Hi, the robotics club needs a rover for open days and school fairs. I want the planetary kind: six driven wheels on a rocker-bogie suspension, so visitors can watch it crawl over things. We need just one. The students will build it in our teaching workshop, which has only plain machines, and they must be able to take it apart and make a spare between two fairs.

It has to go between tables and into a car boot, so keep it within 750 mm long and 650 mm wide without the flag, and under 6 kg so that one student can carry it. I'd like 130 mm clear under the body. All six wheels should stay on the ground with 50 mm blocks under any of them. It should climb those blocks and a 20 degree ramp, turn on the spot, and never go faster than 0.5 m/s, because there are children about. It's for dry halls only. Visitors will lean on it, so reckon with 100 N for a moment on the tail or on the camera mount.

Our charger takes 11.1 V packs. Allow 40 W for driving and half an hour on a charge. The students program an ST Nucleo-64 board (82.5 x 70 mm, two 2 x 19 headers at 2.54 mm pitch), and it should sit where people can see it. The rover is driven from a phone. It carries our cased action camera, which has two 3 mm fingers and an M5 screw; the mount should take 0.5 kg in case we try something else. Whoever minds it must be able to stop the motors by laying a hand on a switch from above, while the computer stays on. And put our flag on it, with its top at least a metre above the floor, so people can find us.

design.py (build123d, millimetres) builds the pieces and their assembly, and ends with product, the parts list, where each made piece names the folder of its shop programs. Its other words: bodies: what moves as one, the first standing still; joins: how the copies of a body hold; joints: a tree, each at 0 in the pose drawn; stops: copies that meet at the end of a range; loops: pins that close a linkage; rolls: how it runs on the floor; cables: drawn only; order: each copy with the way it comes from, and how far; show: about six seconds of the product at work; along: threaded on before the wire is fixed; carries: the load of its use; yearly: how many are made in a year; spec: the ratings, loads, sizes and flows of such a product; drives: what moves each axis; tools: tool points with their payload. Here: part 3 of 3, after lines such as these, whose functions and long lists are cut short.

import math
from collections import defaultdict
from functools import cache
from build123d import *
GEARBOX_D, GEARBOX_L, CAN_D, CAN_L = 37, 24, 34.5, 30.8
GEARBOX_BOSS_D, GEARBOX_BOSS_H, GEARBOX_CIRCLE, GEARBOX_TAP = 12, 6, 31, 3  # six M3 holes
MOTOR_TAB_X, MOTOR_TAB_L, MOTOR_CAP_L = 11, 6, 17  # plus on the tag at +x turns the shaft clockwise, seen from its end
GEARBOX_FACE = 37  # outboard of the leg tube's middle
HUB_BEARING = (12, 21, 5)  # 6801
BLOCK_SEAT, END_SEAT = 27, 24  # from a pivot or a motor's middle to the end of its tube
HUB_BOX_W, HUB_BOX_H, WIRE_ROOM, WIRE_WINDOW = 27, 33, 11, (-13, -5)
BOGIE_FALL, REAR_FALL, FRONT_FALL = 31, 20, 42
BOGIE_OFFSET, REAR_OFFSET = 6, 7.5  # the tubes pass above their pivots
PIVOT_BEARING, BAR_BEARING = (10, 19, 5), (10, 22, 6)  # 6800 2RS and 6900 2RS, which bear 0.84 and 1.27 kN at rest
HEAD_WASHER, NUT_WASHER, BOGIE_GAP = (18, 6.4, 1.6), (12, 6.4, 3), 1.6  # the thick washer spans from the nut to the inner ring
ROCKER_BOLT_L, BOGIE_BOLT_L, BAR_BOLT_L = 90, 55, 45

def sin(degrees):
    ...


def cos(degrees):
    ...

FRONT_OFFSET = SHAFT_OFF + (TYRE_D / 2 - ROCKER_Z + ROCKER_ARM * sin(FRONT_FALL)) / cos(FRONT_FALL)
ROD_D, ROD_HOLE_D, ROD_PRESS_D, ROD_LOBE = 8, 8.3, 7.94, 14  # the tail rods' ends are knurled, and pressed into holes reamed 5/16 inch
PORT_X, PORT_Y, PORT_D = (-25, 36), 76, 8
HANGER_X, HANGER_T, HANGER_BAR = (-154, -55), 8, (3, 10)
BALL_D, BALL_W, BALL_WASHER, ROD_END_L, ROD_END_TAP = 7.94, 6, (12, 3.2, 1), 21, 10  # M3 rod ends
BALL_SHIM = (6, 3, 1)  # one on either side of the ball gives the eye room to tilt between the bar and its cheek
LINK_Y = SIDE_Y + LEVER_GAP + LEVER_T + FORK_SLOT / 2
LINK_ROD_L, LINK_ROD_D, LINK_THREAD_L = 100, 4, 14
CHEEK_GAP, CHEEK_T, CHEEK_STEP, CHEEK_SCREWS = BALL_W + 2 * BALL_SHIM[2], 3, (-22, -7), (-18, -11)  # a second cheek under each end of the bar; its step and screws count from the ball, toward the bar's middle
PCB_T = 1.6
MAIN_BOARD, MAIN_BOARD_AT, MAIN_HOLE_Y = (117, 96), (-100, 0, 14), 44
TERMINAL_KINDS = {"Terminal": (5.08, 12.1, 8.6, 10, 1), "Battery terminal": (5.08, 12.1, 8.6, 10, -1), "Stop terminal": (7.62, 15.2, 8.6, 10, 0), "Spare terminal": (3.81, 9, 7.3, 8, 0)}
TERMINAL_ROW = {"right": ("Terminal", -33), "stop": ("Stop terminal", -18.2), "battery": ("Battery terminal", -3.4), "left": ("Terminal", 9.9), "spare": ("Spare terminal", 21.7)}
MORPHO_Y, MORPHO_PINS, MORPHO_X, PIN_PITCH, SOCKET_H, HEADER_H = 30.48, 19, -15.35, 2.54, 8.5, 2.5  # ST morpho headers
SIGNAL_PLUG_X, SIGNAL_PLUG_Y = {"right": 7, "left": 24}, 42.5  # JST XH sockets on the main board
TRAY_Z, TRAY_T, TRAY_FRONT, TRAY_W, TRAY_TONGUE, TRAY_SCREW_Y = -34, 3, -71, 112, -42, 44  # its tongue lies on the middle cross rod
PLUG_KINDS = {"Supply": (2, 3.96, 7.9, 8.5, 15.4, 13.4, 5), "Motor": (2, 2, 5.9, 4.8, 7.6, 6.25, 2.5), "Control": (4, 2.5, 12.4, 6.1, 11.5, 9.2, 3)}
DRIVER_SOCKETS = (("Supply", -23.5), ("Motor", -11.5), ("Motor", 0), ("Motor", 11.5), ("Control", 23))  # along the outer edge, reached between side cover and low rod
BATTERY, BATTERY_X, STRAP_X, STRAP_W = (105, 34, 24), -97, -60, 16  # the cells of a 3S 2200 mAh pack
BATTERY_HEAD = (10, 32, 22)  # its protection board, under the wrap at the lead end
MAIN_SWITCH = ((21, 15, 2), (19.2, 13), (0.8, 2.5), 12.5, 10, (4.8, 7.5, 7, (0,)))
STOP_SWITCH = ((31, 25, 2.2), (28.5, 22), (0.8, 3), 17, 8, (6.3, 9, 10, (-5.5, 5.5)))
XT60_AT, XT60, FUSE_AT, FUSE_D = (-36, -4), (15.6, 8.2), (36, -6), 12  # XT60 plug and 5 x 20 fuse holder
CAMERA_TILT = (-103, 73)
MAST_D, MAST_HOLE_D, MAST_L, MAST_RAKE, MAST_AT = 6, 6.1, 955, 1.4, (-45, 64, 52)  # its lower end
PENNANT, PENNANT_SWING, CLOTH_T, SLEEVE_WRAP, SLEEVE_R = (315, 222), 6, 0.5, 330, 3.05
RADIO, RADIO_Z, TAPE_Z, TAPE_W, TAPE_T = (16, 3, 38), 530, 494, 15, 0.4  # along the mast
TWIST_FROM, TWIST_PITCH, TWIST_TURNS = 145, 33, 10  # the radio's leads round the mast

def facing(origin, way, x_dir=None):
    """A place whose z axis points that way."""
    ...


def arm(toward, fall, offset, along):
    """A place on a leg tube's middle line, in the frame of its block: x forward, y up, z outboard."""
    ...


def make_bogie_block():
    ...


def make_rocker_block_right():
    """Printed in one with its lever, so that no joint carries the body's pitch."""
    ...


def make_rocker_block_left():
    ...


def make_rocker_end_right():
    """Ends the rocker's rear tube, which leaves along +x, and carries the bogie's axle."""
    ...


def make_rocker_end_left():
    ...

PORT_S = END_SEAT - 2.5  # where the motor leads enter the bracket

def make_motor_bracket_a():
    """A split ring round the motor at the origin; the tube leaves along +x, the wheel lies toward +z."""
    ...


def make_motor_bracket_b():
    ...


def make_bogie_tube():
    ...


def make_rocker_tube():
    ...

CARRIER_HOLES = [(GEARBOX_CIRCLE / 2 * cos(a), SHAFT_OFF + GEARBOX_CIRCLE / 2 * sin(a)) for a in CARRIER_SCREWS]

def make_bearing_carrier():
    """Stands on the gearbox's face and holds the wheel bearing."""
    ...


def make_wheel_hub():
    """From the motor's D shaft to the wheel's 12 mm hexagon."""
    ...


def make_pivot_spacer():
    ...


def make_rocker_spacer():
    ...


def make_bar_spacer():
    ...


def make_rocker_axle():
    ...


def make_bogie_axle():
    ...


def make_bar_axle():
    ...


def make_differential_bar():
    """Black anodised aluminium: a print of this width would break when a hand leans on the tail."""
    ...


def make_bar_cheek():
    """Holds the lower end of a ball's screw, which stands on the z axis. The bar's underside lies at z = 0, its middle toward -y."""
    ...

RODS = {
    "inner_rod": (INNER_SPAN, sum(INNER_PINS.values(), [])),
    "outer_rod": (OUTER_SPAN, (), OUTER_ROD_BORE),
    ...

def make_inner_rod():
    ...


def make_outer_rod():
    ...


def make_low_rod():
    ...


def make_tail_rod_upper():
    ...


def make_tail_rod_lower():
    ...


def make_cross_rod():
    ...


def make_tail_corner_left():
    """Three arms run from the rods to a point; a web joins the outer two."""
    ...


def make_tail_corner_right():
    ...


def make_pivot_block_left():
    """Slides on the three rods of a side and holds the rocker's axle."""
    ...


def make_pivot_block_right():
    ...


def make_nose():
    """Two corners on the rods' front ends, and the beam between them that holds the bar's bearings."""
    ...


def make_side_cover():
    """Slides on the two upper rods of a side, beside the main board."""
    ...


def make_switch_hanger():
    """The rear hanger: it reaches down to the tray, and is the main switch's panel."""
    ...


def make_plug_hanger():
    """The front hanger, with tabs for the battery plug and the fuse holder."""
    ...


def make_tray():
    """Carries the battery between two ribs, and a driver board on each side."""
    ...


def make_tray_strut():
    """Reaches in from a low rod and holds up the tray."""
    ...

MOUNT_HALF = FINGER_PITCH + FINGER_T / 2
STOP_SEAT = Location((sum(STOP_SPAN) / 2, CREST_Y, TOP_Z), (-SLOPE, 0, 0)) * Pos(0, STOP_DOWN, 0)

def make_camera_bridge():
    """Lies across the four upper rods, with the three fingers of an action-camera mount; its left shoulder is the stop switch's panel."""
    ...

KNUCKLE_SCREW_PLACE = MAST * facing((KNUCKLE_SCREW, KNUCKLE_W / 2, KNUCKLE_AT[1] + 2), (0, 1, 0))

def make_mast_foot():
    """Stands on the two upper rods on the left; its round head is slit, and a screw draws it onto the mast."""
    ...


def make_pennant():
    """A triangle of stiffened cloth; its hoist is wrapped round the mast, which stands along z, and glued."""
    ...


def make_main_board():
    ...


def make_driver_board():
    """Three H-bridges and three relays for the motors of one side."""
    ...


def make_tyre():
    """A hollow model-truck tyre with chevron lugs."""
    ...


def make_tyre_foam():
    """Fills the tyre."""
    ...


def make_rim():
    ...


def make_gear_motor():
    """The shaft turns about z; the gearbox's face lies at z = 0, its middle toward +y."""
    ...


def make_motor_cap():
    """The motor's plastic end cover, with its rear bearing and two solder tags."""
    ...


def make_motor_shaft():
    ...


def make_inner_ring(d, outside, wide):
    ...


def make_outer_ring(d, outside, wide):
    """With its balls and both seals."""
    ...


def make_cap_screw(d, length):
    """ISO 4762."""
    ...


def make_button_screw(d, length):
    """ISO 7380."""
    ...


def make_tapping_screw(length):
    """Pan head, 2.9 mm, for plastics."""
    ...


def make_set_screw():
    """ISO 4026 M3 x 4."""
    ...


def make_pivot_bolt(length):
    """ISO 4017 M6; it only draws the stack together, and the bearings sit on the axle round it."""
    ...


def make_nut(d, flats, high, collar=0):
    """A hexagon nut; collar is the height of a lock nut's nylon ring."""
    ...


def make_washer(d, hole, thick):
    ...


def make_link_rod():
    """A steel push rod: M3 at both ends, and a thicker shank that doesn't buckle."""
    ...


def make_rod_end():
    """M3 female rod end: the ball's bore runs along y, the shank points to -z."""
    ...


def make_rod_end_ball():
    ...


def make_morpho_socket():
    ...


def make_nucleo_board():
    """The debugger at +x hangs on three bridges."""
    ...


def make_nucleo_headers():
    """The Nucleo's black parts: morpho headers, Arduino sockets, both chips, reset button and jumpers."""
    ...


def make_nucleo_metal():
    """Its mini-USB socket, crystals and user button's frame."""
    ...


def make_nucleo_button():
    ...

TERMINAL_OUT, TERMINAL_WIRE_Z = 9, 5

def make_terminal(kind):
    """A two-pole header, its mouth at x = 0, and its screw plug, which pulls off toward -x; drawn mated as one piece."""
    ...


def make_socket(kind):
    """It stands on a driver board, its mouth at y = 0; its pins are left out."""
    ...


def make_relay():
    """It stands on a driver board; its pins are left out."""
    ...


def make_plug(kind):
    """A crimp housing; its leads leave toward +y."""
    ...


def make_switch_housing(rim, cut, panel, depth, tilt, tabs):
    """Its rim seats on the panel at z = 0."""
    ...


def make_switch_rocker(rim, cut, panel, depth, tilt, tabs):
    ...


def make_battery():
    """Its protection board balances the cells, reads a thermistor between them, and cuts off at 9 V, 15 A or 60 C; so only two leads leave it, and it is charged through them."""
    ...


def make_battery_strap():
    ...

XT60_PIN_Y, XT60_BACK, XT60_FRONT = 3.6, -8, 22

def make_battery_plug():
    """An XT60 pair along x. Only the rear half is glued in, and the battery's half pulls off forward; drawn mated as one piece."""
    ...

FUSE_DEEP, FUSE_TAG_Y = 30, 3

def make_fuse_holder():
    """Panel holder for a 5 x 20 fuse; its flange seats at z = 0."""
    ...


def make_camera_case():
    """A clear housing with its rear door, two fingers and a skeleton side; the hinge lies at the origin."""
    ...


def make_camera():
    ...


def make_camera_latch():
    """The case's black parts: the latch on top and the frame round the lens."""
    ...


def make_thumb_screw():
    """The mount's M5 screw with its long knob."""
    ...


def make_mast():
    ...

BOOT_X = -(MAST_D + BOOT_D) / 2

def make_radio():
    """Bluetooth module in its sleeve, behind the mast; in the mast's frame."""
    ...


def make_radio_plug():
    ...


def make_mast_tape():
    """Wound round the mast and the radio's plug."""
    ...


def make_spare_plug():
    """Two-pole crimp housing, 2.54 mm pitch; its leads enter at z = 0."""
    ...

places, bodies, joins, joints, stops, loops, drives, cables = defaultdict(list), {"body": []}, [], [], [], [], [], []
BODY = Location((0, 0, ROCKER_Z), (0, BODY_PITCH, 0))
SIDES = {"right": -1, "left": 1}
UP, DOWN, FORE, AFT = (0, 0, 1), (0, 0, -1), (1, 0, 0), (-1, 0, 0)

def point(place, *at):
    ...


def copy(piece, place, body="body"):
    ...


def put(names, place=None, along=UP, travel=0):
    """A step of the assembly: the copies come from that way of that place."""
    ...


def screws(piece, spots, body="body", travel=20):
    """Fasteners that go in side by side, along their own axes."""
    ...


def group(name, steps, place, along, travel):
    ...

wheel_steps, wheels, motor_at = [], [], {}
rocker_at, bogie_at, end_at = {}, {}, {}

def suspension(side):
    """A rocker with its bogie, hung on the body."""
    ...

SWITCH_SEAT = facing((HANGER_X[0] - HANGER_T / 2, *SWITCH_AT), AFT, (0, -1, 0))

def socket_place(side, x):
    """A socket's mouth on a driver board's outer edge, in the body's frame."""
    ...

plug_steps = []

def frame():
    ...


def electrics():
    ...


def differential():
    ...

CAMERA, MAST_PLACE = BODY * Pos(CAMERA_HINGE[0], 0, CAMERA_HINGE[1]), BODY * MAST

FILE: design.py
def top_hamper():
    """Camera, mast and pennant."""
    case = [copy(name, CAMERA, "camera") for name in ("Camera case", "Camera", "Camera latch")]
    steps = [screws("Camera nut", [CAMERA * facing((0, -MOUNT_HALF, 0), (0, -1, 0), FORE)], travel=10), put(case, BODY, UP, 25),
              screws("Thumb screw", [CAMERA * facing((0, MOUNT_HALF, 0), (0, 1, 0))], travel=25)]
    joints.append({"name": "camera tilt", "type": "hinge", "on": "body", "moves": "camera", "at": point(CAMERA, 0, 0, 0), "axis": [0, 1, 0], "range": list(CAMERA_TILT), "holds_by": [case[0], "Camera bridge-1"]})
    mast, pennant = copy("Mast", MAST_PLACE), copy("Pennant", MAST_PLACE * Location((0, 0, MAST_L - PENNANT[1] / 2), (0, 0, PENNANT_SWING)))
    radio, plug, tape = (copy(name, MAST_PLACE) for name in ("Radio", "Radio plug", "Mast tape"))
    joins.extend([[mast, "Mast foot-1", "clamp"], [pennant, mast, "glue"], [tape, mast, "glue"], [tape, plug, "glue"]])
    dressed = [put(mast), put(pennant, MAST_PLACE, UP, PENNANT[1] + 10), put([radio, plug], MAST_PLACE, AFT, 20), {"put": [tape], "in_place": "wound"}]
    return steps + group("mast", dressed, MAST_PLACE, UP, 60) + [screws("Frame screw", [BODY * KNUCKLE_SCREW_PLACE])]


# Metric screws that have no lock nut go in with thread locker, which is not listed as a join
order = frame() + electrics() + suspension("right") + suspension("left") + differential() + plug_steps + wheel_steps + top_hamper()


# ======== Cables ========
# Battery rail: 11.1 V from a protected 3S 2.2 Ah pack, through the XT60 plug, the 8 A slow fuse and the 10 A main switch to J1 of the main board; 1.5 mm2.
# Motor rail: 11.1 V, 3.4 A at rated torque and 9 A with all six at their limit; from J2 through the 16 A stop switch and back, out at J3 (right) and J4 (left) to J4 of each driver board; 1.3 mm2.
# Logic rail: 5 V, 0.5 A, from the converter U1 on the main board to the Nucleo, the radio (J8, four cores up the mast) and the spare lead (J5).
# Coil rail: 11.1 V, 0.1 A, from J2's first pin over the stop switch's second pole to J9 of the main board, and on through the control leads to the relays.
# Each motor: a DRV8871 limited to 1.5 A, and a resettable fuse that holds 0.65 A and trips at 1.3 A, so a jammed motor is cut off alone.
#   Its two leads of AWG 24 run inside the legs to a 2 A plug at J1 to J3 of its side's driver board; the plug passes every tube, window and port.
#   Pin 1 goes to the tag that lies toward the camera end on all six (plus on the right, minus on the left), so that FWD drives every wheel forward.
#   Its relay has both contacts in parallel: with the coil dead they part the motor from its driver and short it.
# Each driver board takes forward, reverse, ground and the coil rail at its J5, from J6 (right) or J7 (left) of the main board; 10 k hold both lines low while the Nucleo is in reset.
# The red stop switch cuts the motor rail and the coil rail: a hand laid on it from above presses its raised O end. The Nucleo reads the voltages of the battery rail and the motor rail.
# The camera has its own battery. There are no brakes but the relays, and no encoders or fans.

POWER_LEAD, MOTOR_LEAD, SIGNAL_LEAD, RADIO_LEAD, FREE = 2.4, 1.4, 2.4, 2, 60  # diameters; FREE: the radius that a loop in the air may take
RED, DARK_RED, BLUE, WHITE = "red plastic", "#5c1a22 plastic", "blue plastic", "white plastic"
MOTOR_COLOURS = {"front": ("grey plastic", WHITE), "middle": (RED, "orange plastic"), "rear": ("orange plastic", "yellow plastic")}


def cable(d, finish, corners):
    """A cable along its corners, each rounded to its radius, or as far as the runs beside it allow."""
    points, through = [Vector(p) for _, p, _ in corners], []
    runs = [b - a for a, b in zip(points, points[1:])]
    needs = [0] + [(radius or 4 * d) * math.tan(math.radians(a.get_angle(b)) / 2) for a, b, (*_, radius) in zip(runs, runs[1:], corners[1:])] + [0]
    cuts = [0] + [min(needs[k], *(max(runs[run].length / 2, runs[run].length - needs[other]) for run, other in ((k - 1, k - 1), (k, k + 1)))) for k in range(1, len(runs))] + [0]
    for k, run in enumerate(runs):
        along = run.normalized()
        ends = [(corners[k][0], points[k] + along * cuts[k]), (corners[k + 1][0], points[k + 1] - along * cuts[k + 1])]
        if (ends[1][1] - ends[0][1]).length < 1:
            del ends[0 if k == len(runs) - 1 else 1]
        through += [[body, [round(v, 2) for v in p], [round(v, 3) for v in along]] for body, p in ends]
    cables.append({"d": d, "finish": finish, "through": through})


def on(body, place, *spots, radius=None):
    return [(body, point(place, *spot), radius) for spot in spots]


def inside(*spots, radius=None):
    return on("body", BODY, *spots, radius=radius)


def driver_pin(side, socket, pole):
    """Where a lead enters its plug on a driver board, in the body's frame; pole 1 is the first pin."""
    kind, x = DRIVER_SOCKETS[socket]
    _, pitch, _, high, _, _, out = PLUG_KINDS[kind]
    return tuple((socket_place(side, x) * Pos(pole * pitch / 2, out - 0.5, high / 2)).position)


def from_terminal(name, pole, turn):
    """Out of a terminal of the main board, and aft as far as x = turn; pole 1 is its first pin."""
    kind, middle = TERMINAL_ROW[name]
    x, y, z = (Pos(*MAIN_BOARD_AT) * Pos(3 - MAIN_BOARD[0] / 2 - TERMINAL_OUT, middle + pole * TERMINAL_KINDS[kind][0] / 2, PCB_T + TERMINAL_WIRE_Z)).position
    return [(x, y, z), (turn, y, z)]


def switch_tab(size, seat, k, run, row=0, aside=0):
    """Along a switch's tab k of a row, from run behind it up to its tip."""
    _, _, _, depth, _, (_, long, apart, rows) = size
    return [tuple((seat * Pos(k * apart, rows[row] + aside, 0.5 - depth - long - back)).position) for back in (run, 0)]


def motor_lead(side, name, pole):
    """From a motor's tag through the tubes and over the pivots to its driver."""
    s, fore, rocker, bogie = SIDES[side], -SIDES[side], f"{side} rocker", f"{side} bogie"
    centre, toward = motor_at[f"{side} {name}"]
    body, tag = rocker if name == "front" else bogie, GEARBOX_FACE - GEARBOX_L - CAN_L - MOTOR_TAB_L
    near = pole * fore * toward  # pin 1 takes the forward tag, which is the one nearer the tube on the rear leg only
    window, lane, row = BLOCK_SEAT + sum(WIRE_WINDOW) / 2, near * 0.9, {"rear": -1, "middle": 1, "front": 0}[name]
    path = on(body, centre, (pole * fore * MOTOR_TAB_X, 0, tag + 0.5), (pole * fore * MOTOR_TAB_X, 0, tag - 7 + near), (toward * (PORT_S + 0.5), -lane, tag - 7 + near), (toward * (PORT_S + 0.5), -lane, lane))
    if name == "front":
        mouth = rocker_at[side] * arm(fore, FRONT_FALL, FRONT_OFFSET, window)
        path += on(rocker, mouth, (0, 0, lane)) + on(rocker, mouth, (0, 17, lane), radius=12)
        path += inside((PORT_X[1] + lane, s * (LINK_Y + 10), 42), (PORT_X[1] + lane, s * PORT_Y, 40), radius=12) + inside((PORT_X[1] + lane, s * PORT_Y, -20 - lane), (-30, s * PORT_Y, -20 - lane))
    else:
        mouth, rise = bogie_at[side] * arm(row * fore, BOGIE_FALL, BOGIE_OFFSET, window), 62 if (side, name) == ("right", "rear") else 40
        path += on(bogie, mouth, (0, 0, lane)) + on(bogie, mouth, (0, rise, lane), radius=FREE)
        path += on(rocker, end_at[side], (fore * (4 + lane), rise + 6, row), radius=FREE) + on(rocker, end_at[side], (fore * (4 + lane), 14 + lane, row), (fore * 18, lane, row))
        mouth = rocker_at[side] * arm(-fore, REAR_FALL, REAR_OFFSET, window)
        path += on(rocker, mouth, (-fore * lane, lane, row)) + on(rocker, mouth, (-fore * lane, 32 - row, row), radius=FREE)
        path += inside((PORT_X[0] + lane, s * (PORT_Y + row), 44 - row), radius=12) + inside((PORT_X[0] + lane, s * (PORT_Y + row), 3 - lane))
    x, y, z = driver_pin(side, 1 + ("rear", "middle", "front")[::s].index(name), pole)
    run, level = s * (PORT_Y + 2 * row), (-2 if name == "front" else 3) - lane
    path += inside((-62, run, level), radius=FREE) + inside((x, run, level), (x, s * 66, z), (x, y, z))
    cable(MOTOR_LEAD, MOTOR_COLOURS[name][pole > 0], path)


def power_leads():
    fuse, plug = HANGER_X[1] + HANGER_T / 2 - FUSE_DEEP + 0.5, HANGER_X[1] + XT60_BACK + 0.5
    (plus, minus), level = (XT60_AT[0] + s * XT60_PIN_Y for s in (1, -1)), XT60_AT[1]
    pack, high, front = BATTERY_X + BATTERY[0] / 2 + BATTERY_HEAD[0], TRAY_Z + BATTERY[2] - 6, HANGER_X[1] + XT60_FRONT
    # The pack's leads have slack to pull the plug
    cable(POWER_LEAD, RED, inside((pack, -6, high), (front + 12, -6, high), (front + 2, -12, 15), (front + 12, plus, 15), (front + 13, plus, level), (front, plus, level)))
    cable(POWER_LEAD, "black plastic", inside((pack, -1, high), (front + 21, -1, high), (front + 21, minus, level), (front, minus, level)))
    cable(POWER_LEAD, RED, inside((plug, plus, level), (fuse - 11, plus, level), (fuse - 11, FUSE_AT[0] - FUSE_TAG_Y, FUSE_AT[1]), (fuse, FUSE_AT[0] - FUSE_TAG_Y, FUSE_AT[1])))
    cable(POWER_LEAD, RED, inside((fuse, FUSE_AT[0] + FUSE_TAG_Y, FUSE_AT[1]), (fuse - 15, FUSE_AT[0] + FUSE_TAG_Y, FUSE_AT[1]), *switch_tab(MAIN_SWITCH, SWITCH_SEAT, 0, 15)))
    turn, tab = switch_tab(MAIN_SWITCH, SWITCH_SEAT, 1, 12)
    cable(POWER_LEAD, RED, inside(*from_terminal("battery", 1, -188), (-188, 6, level), (turn[0], 6, level), turn, tab))
    cable(POWER_LEAD, BLUE, inside(*from_terminal("battery", -1, -186), (-186, -7, level), (-104, -7, level), (-104, minus, level), (plug, minus, level)))
    for k, pole in enumerate((1, -1)):  # to the stop switch: under the main board, then along the left pivot block
        aft, start, lane = -190 + 6 * k, -11 - 5 * k, 54 - 3 * k
        turn, tab = switch_tab(STOP_SWITCH, STOP_SEAT, k, 14 + 3 * k)
        path = inside(*from_terminal("stop", pole, aft), (aft, start, -1), (-146, start, -1), (-125 + 5 * k, start, 7), (-102 + 4 * k, lane, 7), (-62, lane, -8), (-30, lane, -14), (50, lane, -14), turn, tab)
        cable(POWER_LEAD, DARK_RED, path)
    # The relays' coils: a short link feeds the switch's second pole from its first, and a lead runs back to the main board's front edge
    cable(MOTOR_LEAD, DARK_RED, inside(*switch_tab(STOP_SWITCH, STOP_SEAT, 0, 7, 0, 2.2)[::-1], *switch_tab(STOP_SWITCH, STOP_SEAT, 0, 7, 1)))
    edge, top = MAIN_BOARD_AT[0] + MAIN_BOARD[0] / 2, MAIN_BOARD_AT[2] + PCB_T + 3
    cable(MOTOR_LEAD, "orange plastic", inside((edge - 3, 30, top), (edge + 10, 30, top), (-14, 54, -9), (50, 54, -9), *switch_tab(STOP_SWITCH, STOP_SEAT, 1, 12, 1)))
    for side, s in SIDES.items():
        for pole, colour in ((1, RED), (-1, BLUE)):
            x, mouth, high = driver_pin(side, 0, pole)
            turn, run, level = -178 + 1.5 * pole * s, s * 69, -2 + 1.4 * pole * s
            cable(POWER_LEAD, colour, inside(*from_terminal(side, pole, turn), (turn, run, level), (x, run, level), (x, run, high), (x, mouth, high)))


def signal_leads():
    top, y = MAIN_BOARD_AT[2] + PCB_T, SIGNAL_PLUG_Y
    for side, s in SIDES.items():
        x, end = MAIN_BOARD_AT[0] + SIGNAL_PLUG_X[side], driver_pin(side, -1, 0)
        down, under = ((x + 20, MAIN_BOARD[1] / 2 + 2.5), 2) if side == "right" else ((x + 39, y + 3), end[2])
        onward = [(-100, -30, under), (end[0], -46, 6), (end[0], -72, 6), (end[0], -72, end[2])] if side == "right" else [(-58, 70, under), (end[0], 70, under)]
        cable(SIGNAL_LEAD, WHITE, inside((x, y, top + 3)) + inside((x, y, 52), (*down, 52), radius=18) + inside((*down, under), *onward, end))


def radio_leads():
    """Two twin leads swing forward to the mast's foot, loop behind it and wind up to the radio's plug; each pair is drawn round."""
    edge, level = MAIN_BOARD_AT[0] + MAIN_BOARD[0] / 2, MAIN_BOARD_AT[2] + PCB_T + 3
    corner = (MAST_D + RADIO_LEAD) / 2 * math.sqrt(2) + 0.1
    for s, colour in ((-1, DARK_RED), (1, "#2c2a30 plastic")):
        path = inside((edge - 3, s * 1.5, level), (edge + 10, s * 1.5, level), (-6 - s, 20 + s, 10), (22 - 2 * s, 42 + s, 10), (10 - s, 46, 29 - s), (-26, 48, 43 - 1.5 * s), radius=14)
        path += on("body", MAST_PLACE, (14 + s, 11 + s, 2), (-3, 10 + s, 32), radius=12) + on("body", MAST_PLACE, (-26, 4 + 1.1 * s, 98), radius=FREE)
        path += on("body", MAST_PLACE, *[(corner * cos(225 + 90 * k), corner * sin(225 + 90 * k), TWIST_FROM + 1.5 * s + k * TWIST_PITCH / 4) for k in range(4 * TWIST_TURNS)], radius=FREE)
        cable(RADIO_LEAD, colour, path + on("body", MAST_PLACE, (BOOT_X - 0.2, s, TAPE_Z - 14), (BOOT_X - 0.2, s, TAPE_Z - 1), radius=FREE))


SPARE_Y = TERMINAL_ROW["spare"][1]
SPARE_END = BODY * facing((-261, SPARE_Y, -32), (-0.3, 0, -1), (0, 1, 0))


def spare_lead():
    """A 5 V lead for an extra module hangs over the tail rod."""
    order.append(put(copy("Spare plug", SPARE_END), SPARE_END, UP, 10))
    for pole, colour in ((1, RED), (-1, BLUE)):
        y = SPARE_Y + pole * PIN_PITCH / 2
        over = inside(*from_terminal("spare", pole, -176), (-198, y, 30), (-241, y, 28), radius=30)
        cable(MOTOR_LEAD, colour, over + on("body", SPARE_END, (pole * PIN_PITCH / 2, 0, -30), (pole * PIN_PITCH / 2, 0, 4), radius=30))


for side in SIDES:
    for name in MOTOR_COLOURS:
        for pole in (-1, 1):
            motor_lead(side, name, pole)
power_leads()
signal_leads()
radio_leads()
spare_lead()

if __name__ == "__main__":
    assembly = Compound(children=[
        *[place * make_tail_corner_left() for place in places["Tail corner left"]],  # Tail corner left
        *[place * make_tail_corner_right() for place in places["Tail corner right"]],  # Tail corner right
        *[place * make_pivot_block_left() for place in places["Pivot block left"]],  # Pivot block left
        *[place * make_pivot_block_right() for place in places["Pivot block right"]],  # Pivot block right
        *[place * make_nose() for place in places["Nose"]],  # Nose
        *[place * make_side_cover() for place in places["Side cover"]],  # Side cover
        *[place * make_switch_hanger() for place in places["Switch hanger"]],  # Switch hanger
        *[place * make_plug_hanger() for place in places["Plug hanger"]],  # Plug hanger
        *[place * make_tray() for place in places["Tray"]],  # Tray
        *[place * make_tray_strut() for place in places["Tray strut"]],  # Tray strut
        *[place * make_camera_bridge() for place in places["Camera bridge"]],  # Camera bridge
        *[place * make_mast_foot() for place in places["Mast foot"]],  # Mast foot
        *[place * make_rocker_block_right() for place in places["Rocker block right"]],  # Rocker block right
        *[place * make_rocker_block_left() for place in places["Rocker block left"]],  # Rocker block left
        *[place * make_rocker_end_right() for place in places["Rocker end right"]],  # Rocker end right
        *[place * make_rocker_end_left() for place in places["Rocker end left"]],  # Rocker end left
        *[place * make_bogie_block() for place in places["Bogie block"]],  # Bogie block
        *[place * make_motor_bracket_a() for place in places["Motor bracket A"]],  # Motor bracket A
        *[place * make_motor_bracket_b() for place in places["Motor bracket B"]],  # Motor bracket B
        *[place * make_bearing_carrier() for place in places["Bearing carrier"]],  # Bearing carrier
        *[place * make_inner_rod() for place in places["Inner rod"]],  # Inner rod
        *[place * make_low_rod() for place in places["Low rod"]],  # Low rod
        *[place * make_cross_rod() for place in places["Cross rod"]],  # Cross rod
        *[place * make_outer_rod() for place in places["Outer rod"]],  # Outer rod
        *[place * make_tail_rod_upper() for place in places["Tail rod upper"]],  # Tail rod upper
        *[place * make_tail_rod_lower() for place in places["Tail rod lower"]],  # Tail rod lower
        *[place * make_pivot_spacer() for place in places["Pivot spacer"]],  # Pivot spacer
        *[place * make_bar_spacer() for place in places["Bar spacer"]],  # Bar spacer
        *[place * make_rocker_spacer() for place in places["Rocker spacer"]],  # Rocker spacer
        *[place * make_rocker_axle() for place in places["Rocker axle"]],  # Rocker axle
        *[place * make_bogie_axle() for place in places["Bogie axle"]],  # Bogie axle
        *[place * make_bar_axle() for place in places["Bar axle"]],  # Bar axle
        *[place * make_bogie_tube() for place in places["Bogie tube"]],  # Bogie tube
        *[place * make_rocker_tube() for place in places["Rocker tube"]],  # Rocker tube
        *[place * make_differential_bar() for place in places["Differential bar"]],  # Differential bar
        *[place * make_bar_cheek() for place in places["Bar cheek"]],  # Bar cheek
        *[place * make_wheel_hub() for place in places["Wheel hub"]],  # Wheel hub
        *[place * make_pennant() for place in places["Pennant"]],  # Pennant
        *[place * make_main_board() for place in places["Main board"]],  # Main board
        *[place * make_driver_board() for place in places["Driver board"]],  # Driver board
        *[place * make_tyre() for place in places["Tyre"]],  # Tyre
        *[place * make_tyre_foam() for place in places["Tyre foam"]],  # Tyre foam
        *[place * make_rim() for place in places["Rim"]],  # Rim
        *[place * make_gear_motor() for place in places["Gear motor"]],  # Gear motor
        *[place * make_motor_cap() for place in places["Motor cap"]],  # Motor cap
        *[place * make_motor_shaft() for place in places["Motor shaft"]],  # Motor shaft

        *[place * make_outer_ring(*HUB_BEARING) for place in places["Wheel bearing outer ring"]],  # Wheel bearing outer ring
        *[place * make_inner_ring(*HUB_BEARING) for place in places["Wheel bearing inner ring"]],  # Wheel bearing inner ring
        *[place * make_outer_ring(*PIVOT_BEARING) for place in places["Pivot bearing outer ring"]],  # Pivot bearing outer ring
        *[place * make_inner_ring(*PIVOT_BEARING) for place in places["Pivot bearing inner ring"]],  # Pivot bearing inner ring
        *[place * make_outer_ring(*BAR_BEARING) for place in places["Bar bearing outer ring"]],  # Bar bearing outer ring
        *[place * make_inner_ring(*BAR_BEARING) for place in places["Bar bearing inner ring"]],  # Bar bearing inner ring
        *[place * make_pivot_bolt(ROCKER_BOLT_L) for place in places["Rocker bolt"]],  # Rocker bolt
        *[place * make_pivot_bolt(BOGIE_BOLT_L) for place in places["Bogie bolt"]],  # Bogie bolt
        *[place * make_nut(6, 10, 5.2, 1.8) for place in places["Pivot nut"]],  # Pivot nut
        *[place * make_washer(*NUT_WASHER) for place in places["Pivot washer"]],  # Pivot washer
        *[place * make_washer(*HEAD_WASHER) for place in places["Head washer"]],  # Head washer
        *[place * make_tapping_screw(16) for place in places["Clamp screw"]],  # Clamp screw
        *[place * make_tapping_screw(13) for place in places["Frame screw"]],  # Frame screw
        *[place * make_tapping_screw(9.5) for place in places["Board screw"]],  # Board screw
        *[place * make_button_screw(3, 10) for place in places["Rod screw"]],  # Rod screw
        *[place * make_cap_screw(3, 8) for place in places["Carrier screw"]],  # Carrier screw
        *[place * make_set_screw() for place in places["Hub set screw"]],  # Hub set screw
        *[place * make_cap_screw(4, 12) for place in places["Wheel screw"]],  # Wheel screw
        *[place * make_washer(9, 4.3, 0.8) for place in places["Wheel washer"]],  # Wheel washer
        *[place * make_button_screw(6, BAR_BOLT_L) for place in places["Bar bolt"]],  # Bar bolt
        *[place * make_cap_screw(3, 20) for place in places["Bar ball screw"]],  # Bar ball screw
        *[place * make_washer(*BALL_WASHER) for place in places["Ball washer"]],  # Ball washer
        *[place * make_washer(*BALL_SHIM) for place in places["Ball shim"]],  # Ball shim
        *[place * make_link_rod() for place in places["Link rod"]],  # Link rod
        *[place * make_nut(3, 5.5, 1.5) for place in places["Jam nut"]],  # Jam nut
        *[place * make_cap_screw(3, 30) for place in places["Lever ball screw"]],  # Lever ball screw
        *[place * make_nut(3, 5.5, 2.4, 1.6) for place in places["Ball nut"]],  # Ball nut
        *[place * make_rod_end() for place in places["Rod end"]],  # Rod end
        *[place * make_rod_end_ball() for place in places["Rod end ball"]],  # Rod end ball
        *[place * make_nucleo_board() for place in places["Nucleo board"]],  # Nucleo board
        *[place * make_nucleo_headers() for place in places["Nucleo headers"]],  # Nucleo headers
        *[place * make_nucleo_metal() for place in places["Nucleo metal"]],  # Nucleo metal
        *[place * make_nucleo_button() for place in places["Nucleo button"]],  # Nucleo button
        *[place * make_morpho_socket() for place in places["Morpho socket"]],  # Morpho socket
        *[place * make_terminal("Terminal") for place in places["Terminal"]],  # Terminal
        *[place * make_terminal("Battery terminal") for place in places["Battery terminal"]],  # Battery terminal
        *[place * make_terminal("Stop terminal") for place in places["Stop terminal"]],  # Stop terminal
        *[place * make_terminal("Spare terminal") for place in places["Spare terminal"]],  # Spare terminal
        *[place * make_socket("Supply") for place in places["Supply socket"]],  # Supply socket
        *[place * make_plug("Supply") for place in places["Supply plug"]],  # Supply plug
        *[place * make_socket("Motor") for place in places["Motor socket"]],  # Motor socket
        *[place * make_plug("Motor") for place in places["Motor plug"]],  # Motor plug
        *[place * make_socket("Control") for place in places["Control socket"]],  # Control socket
        *[place * make_plug("Control") for place in places["Control plug"]],  # Control plug
        *[place * make_relay() for place in places["Relay"]],  # Relay
        *[place * make_switch_housing(*MAIN_SWITCH) for place in places["Switch housing"]],  # Switch housing
        *[place * make_switch_rocker(*MAIN_SWITCH) for place in places["Switch rocker"]],  # Switch rocker
        *[place * make_switch_housing(*STOP_SWITCH) for place in places["Stop switch housing"]],  # Stop switch housing
        *[place * make_switch_rocker(*STOP_SWITCH) for place in places["Stop switch rocker"]],  # Stop switch rocker
        *[place * make_battery() for place in places["Battery"]],  # Battery
        *[place * make_battery_strap() for place in places["Battery strap"]],  # Battery strap
        *[place * make_battery_plug() for place in places["Battery plug"]],  # Battery plug
        *[place * make_fuse_holder() for place in places["Fuse holder"]],  # Fuse holder
        *[place * make_nut(FUSE_D, 15, 3) for place in places["Fuse holder nut"]],  # Fuse holder nut
        *[place * make_camera_case() for place in places["Camera case"]],  # Camera case
        *[place * make_camera() for place in places["Camera"]],  # Camera
        *[place * make_camera_latch() for place in places["Camera latch"]],  # Camera latch
        *[place * make_thumb_screw() for place in places["Thumb screw"]],  # Thumb screw
        *[place * make_nut(5, 8, 4.7) for place in places["Camera nut"]],  # Camera nut
        *[place * make_mast() for place in places["Mast"]],  # Mast
        *[place * make_radio() for place in places["Radio"]],  # Radio
        *[place * make_radio_plug() for place in places["Radio plug"]],  # Radio plug
        *[place * make_mast_tape() for place in places["Mast tape"]],  # Mast tape
        *[place * make_spare_plug() for place in places["Spare plug"]],  # Spare plug
    ])


def made(folder, material="PETG", finish="black plastic"):
    return {"folder": folder, "material": material, "finish": finish}


def bought(name, material, finish, grams, **more):
    return {"bought": name, "material": material, "finish": finish, "grams": grams, **more}


def thread(male, d, pitch, start, end):
    return {"male": male, "d": d, "pitch": pitch, "from": list(start), "to": list(end)}


ALUMINIUM, PROFILE, GREEN = "aluminium 6061-T6", "aluminium 6063-T6", "#3fae5a plastic"
WHEEL = "model truck wheel 120 x 62, 12 mm hex"
MOTOR = "DC gear motor 37D with a 6 mm D shaft, 12 V, 60 rpm, 0.5 N m rated, 1.8 N m and 2 A at stall"
ROD_END = "female rod end M3, right-hand, bore 3, 2.4 kN"
SWITCH = "rectangular rocker switch 21 x 15, cut-out 19.2 x 13, 1-pole, 10 A at 12 V DC"
STOP = "rectangular rocker switch 31 x 25, cut-out 28.5 x 22, 2-pole, 16 A at 12 V DC"
CONTROLLER = "ST Nucleo-F411RE development board, 5 V 0.3 A"
ACTION_CAMERA = "action camera with its own battery, in a skeleton housing"
BLUETOOTH = "HC-05 Bluetooth module, 5 V 40 mA, with plug"


def rod_threads(folder):
    return {"threads": [thread(False, 3, 0.5, (x, 0, -ROD_D / 2), (x, 0, ROD_D / 2)) for x in RODS[folder][1]]}


product = {
    "name": "KNR six-wheeled rocker-bogie rover",
    "yearly": 1,
    "pieces": {
        "Tail corner left": made("tail_corner_left"),
        "Tail corner right": made("tail_corner_right"),
        "Pivot block left": made("pivot_block_left"),
        "Pivot block right": made("pivot_block_right"),
        "Nose": made("nose"),
        "Side cover": made("side_cover"),
        "Switch hanger": made("switch_hanger"),
        "Plug hanger": made("plug_hanger"),
        "Tray": made("tray"),
        "Tray strut": made("tray_strut"),
        "Camera bridge": made("camera_bridge"),
        "Mast foot": made("mast_foot"),
        "Rocker block right": made("rocker_block_right"),
        "Rocker block left": made("rocker_block_left"),
        "Rocker end right": made("rocker_end_right"),
        "Rocker end left": made("rocker_end_left"),
        "Bogie block": made("bogie_block"),
        "Motor bracket A": made("motor_bracket_a"),
        "Motor bracket B": made("motor_bracket_b"),
        "Bearing carrier": made("bearing_carrier"),
        "Inner rod": made("inner_rod", ALUMINIUM, "aluminium") | rod_threads("inner_rod"),
        "Low rod": made("low_rod", ALUMINIUM, "aluminium") | rod_threads("low_rod"),
        "Cross rod": made("cross_rod", ALUMINIUM, "aluminium") | rod_threads("cross_rod"),
        "Outer rod": made("outer_rod", ALUMINIUM, "aluminium"),
        "Tail rod upper": made("tail_rod_upper", ALUMINIUM, "aluminium"),
        "Tail rod lower": made("tail_rod_lower", ALUMINIUM, "aluminium"),
        "Pivot spacer": made("pivot_spacer", ALUMINIUM, "aluminium"),
        "Bar spacer": made("bar_spacer", ALUMINIUM, "aluminium"),
        "Rocker spacer": made("rocker_spacer", ALUMINIUM, "aluminium"),
        "Rocker axle": made("rocker_axle", ALUMINIUM, "aluminium"),
        "Bogie axle": made("bogie_axle", ALUMINIUM, "aluminium"),
        "Bar axle": made("bar_axle", ALUMINIUM, "aluminium"),
        "Bogie tube": made("bogie_tube", PROFILE, "aluminium"),
        "Rocker tube": made("rocker_tube", PROFILE, "aluminium"),
        "Differential bar": made("differential_bar", ALUMINIUM, "black anodised"),
        "Bar cheek": made("bar_cheek", ALUMINIUM, "black anodised") | {"threads": [thread(False, 3, 0.5, (0, y, 0), (0, y, -CHEEK_GAP - CHEEK_T)) for y in CHEEK_SCREWS]},
        "Wheel hub": made("wheel_hub", "brass C360", "brass"),
        "Pennant": made("pennant", "fabric", "white fabric"),
        "Main board": made("main_board", "FR4", "#b4602c plastic"),
        "Driver board": made("driver_board", "FR4", "#b4602c plastic"),
        "Tyre": bought(WHEEL, "rubber", "black rubber", 92),
        "Tyre foam": bought(WHEEL, "foam", "grey foam", 8),
        "Rim": bought(WHEEL, "PA6", "black plastic", 40),
        "Gear motor": bought(MOTOR, "steel", "zinc steel", 150, threads=[thread(False, 3, 0.5, (x, y, 0), (x, y, -GEARBOX_TAP)) for x, y in CARRIER_HOLES]),
        "Motor cap": bought(MOTOR, "PA6", "black plastic", 8),
        "Motor shaft": bought(MOTOR, "steel", "steel", 7),
        "Wheel bearing outer ring": {"bought": "BEARING 6801"},
        "Wheel bearing inner ring": {"bought": "BEARING 6801"},
        "Pivot bearing outer ring": {"bought": "BEARING 6800", "finish": "blackened steel"},
        "Pivot bearing inner ring": {"bought": "BEARING 6800"},
        "Bar bearing outer ring": {"bought": "BEARING 6900", "finish": "blackened steel"},
        "Bar bearing inner ring": {"bought": "BEARING 6900"},
        "Rocker bolt": {"bought": f"ISO4017 M6x{ROCKER_BOLT_L}", "finish": "zinc steel"},
        "Bogie bolt": {"bought": f"ISO4017 M6x{BOGIE_BOLT_L}", "finish": "zinc steel"},
        "Pivot nut": {"bought": "ISO7040 M6", "finish": "zinc steel"},
        "Pivot washer": bought("thick washer M6, 12 x 3, hardened", "steel", "blackened steel", 1.9),
        "Head washer": bought("large or penny washer ISO7093 M6, 18 x 1.6", "mild steel", "blackened steel", 2.8),
        "Clamp screw": {"bought": "TAPPING 2.9x16", "finish": "zinc steel"},
        "Frame screw": {"bought": "TAPPING 2.9x13", "finish": "zinc steel"},
        "Board screw": {"bought": "TAPPING 2.9x9.5"},
        "Rod screw": {"bought": "ISO7380 M3x10"},
        "Carrier screw": {"bought": "ISO4762 M3x8"},
        "Hub set screw": {"bought": "ISO4026 M3x4"},
        "Wheel screw": {"bought": "ISO4762 M4x12", "finish": "blackened steel"},
        "Wheel washer": {"bought": "ISO7089 M4", "finish": "blackened steel"},
        "Bar bolt": {"bought": f"ISO7380 M6x{BAR_BOLT_L}", "finish": "zinc steel"},
        "Bar ball screw": {"bought": "ISO4762 M3x20", "finish": "zinc steel"},
        "Ball washer": bought("large washer 3.2 x 12 x 1", "steel", "blackened steel", 0.8),
        "Ball shim": bought("shim ring DIN 988 3 x 6 x 1", "steel", "steel", 0.2),
        "Link rod": bought("steel push rod 4 x 100 with M3 ends", "steel", "zinc steel", 8.5, threads=[thread(True, 3, 0.5, (0, 0, z), (0, 0, z - LINK_THREAD_L)) for z in (0, LINK_THREAD_L - LINK_ROD_L)]),
        "Jam nut": {"bought": "ISO4035 M3"},
        "Lever ball screw": {"bought": "ISO4762 M3x30", "finish": "zinc steel"},
        "Ball nut": {"bought": "ISO10511 M3"},
        "Rod end": bought(ROD_END, "zinc steel", "blackened steel", 4.5, threads=[thread(False, 3, 0.5, (0, 0, -ROD_END_L), (0, 0, ROD_END_TAP - ROD_END_L))]),
        "Rod end ball": bought(ROD_END, "bearing steel", "chrome", 1.5),
        "Nucleo board": bought(CONTROLLER, "FR4", "white plastic", 18),
        "Nucleo headers": bought(CONTROLLER, "PBT-GF30", "black plastic", 11),
        "Nucleo metal": bought(CONTROLLER, "steel", "tin", 2.5),
        "Nucleo button": bought(CONTROLLER, "PA6", "blue plastic", 0.1),
        "Morpho socket": bought("pin header, female 2x19, 2.54 mm pitch, 8.5 mm high", "PBT-GF30", "black plastic", 2),
        "Terminal": bought("pluggable terminal block, 2 poles, pcb 5.08 mm, 2.5 mm2, 12 A, coding key on pole 1", "PA6", GREEN, 4.5),
        "Battery terminal": bought("pluggable terminal block, 2 poles, pcb 5.08 mm, 2.5 mm2, 12 A, coding key on pole 2", "PA6", GREEN, 4.5),
        "Stop terminal": bought("pluggable terminal block, 2 poles, pcb 7.62 mm, 2.5 mm2, 12 A", "PA6", GREEN, 5),
        "Spare terminal": bought("pluggable terminal block, 2 poles, pcb 3.81 mm, 1.5 mm2, 8 A", "PA6", GREEN, 2.5),
        "Supply socket": bought("pin header JST VH, 2 poles, side entry, pcb 3.96 mm, 10 A", "PA6", "white plastic", 0.8),
        "Supply plug": bought("crimp plug JST VH, 2 poles, 10 A", "PA6", "white plastic", 0.9),
        "Motor socket": bought("pin header JST PH, 2 poles, side entry, pcb 2 mm, 2 A", "PA6", "white plastic", 0.2),
        "Motor plug": bought("crimp plug JST PH, 2 poles, 2 A", "PA6", "white plastic", 0.2),
        "Control socket": bought("pin header JST XH, 4 poles, side entry, pcb 2.5 mm, 3 A", "PA6", "white plastic", 0.6),
        "Control plug": bought("crimp plug JST XH, 4 poles, 3 A", "PA6", "white plastic", 0.5),
        "Relay": bought("signal relay 15 x 7.4 x 8.2, 12 V coil, 2 changeover contacts, 2 A", "PBT-GF30", "black plastic", 2),
        "Switch housing": bought(SWITCH, "PA6", "black plastic", 3),
        "Switch rocker": bought(SWITCH, "PA6", "black plastic", 1),
        "Stop switch housing": bought(STOP, "PA6", "black plastic", 9.4),
        "Stop switch rocker": bought(STOP, "PA6", "red plastic", 3.1),
        "Battery": bought("lithium polymer battery pack 3S, 11.1 V, 2.2 Ah, with protection board and thermistor", "aluminium", "silver plastic", 195),
        "Battery strap": bought("hook-and-loop strap 16 x 200", "fabric", "black fabric", 3),
        "Battery plug": bought("XT60 plug and socket, 30 A", "PA6", "#f0a018 plastic", 7),
        "Fuse holder": bought("panel fuse holder 5 x 20 with an 8 A slow fuse", "bakelite", "black plastic", 6, threads=[thread(True, FUSE_D, 1, (0, 0, 0), (0, 0, -10))]),
        "Fuse holder nut": bought("panel nut M12 x 1", "PA6", "black plastic", 0.5, threads=[thread(False, FUSE_D, 1, (0, 0, 0), (0, 0, 3))]),
        "Camera case": bought(ACTION_CAMERA, "PC", "clear", 70),
        "Camera": bought(ACTION_CAMERA, "ABS", "#26282a plastic", 74),
        "Camera latch": bought(ACTION_CAMERA, "PC", "black plastic", 12),
        "Thumb screw": bought("action camera thumb screw M5", "steel", "black plastic", 8, threads=[thread(True, 5, 0.8, (0, 0, -9), (0, 0, -21))]),
        "Camera nut": {"bought": "ISO4032 M5"},
        "Mast": bought("pultruded glass-fibre flag pole 6 x 955", "glass-fibre", "black plastic", 52),
        "Radio": bought(BLUETOOTH, "FR4", "#6f8f9c plastic", 4),
        "Radio plug": bought(BLUETOOTH, "PA6", "black plastic", 1),
        "Mast tape": bought("self-adhesive insulating tape 15 mm", "PVC", "red plastic", 0.5, flexible=True),
        "Spare plug": bought("crimp plug, 2 poles, 2.54 mm pitch", "PA6", "black plastic", 0.3),
    },
    "bodies": bodies, "joins": joins, "joints": joints, "stops": stops, "loops": loops, "drives": drives, "cables": cables, "order": order,
    "rolls": {"along": [1, 0, 0], "wheels": wheels},
    "tools": [{"on": "Camera bridge-1", "at": point(CAMERA, 0, 0, 0), "payload_kg": 0.5}],
    "carries": [{"on": ["Camera bridge-1"], "newtons": 5}],
    "show": [
        {"move": {"roll": 400}, "seconds": 1.5},
        {"move": {"right bogie": -25, "left bogie": 20}, "seconds": 1},
        {"move": {"right rocker": 15, "right bogie": 0, "left bogie": 0}, "seconds": 1},
        {"move": {"right rocker": -15, "camera tilt": -30}, "seconds": 1},
        {"move": {"right rocker": 0, "camera tilt": 0}, "seconds": 0.7},
        {"move": {"roll": 0}, "seconds": 1.5},
    ],
    "spec": {"grams": 4000, "size": [None, 574, 1220], "volts": 11.1, "watts": 40, "run_hours": 0.5,
             "loads": [{"on": "Tail rod upper-1", "newtons": 100, "way": [0, 0, -1]}, {"on": "Camera bridge-1", "newtons": 100, "way": [0, 0, -1]}]},
}
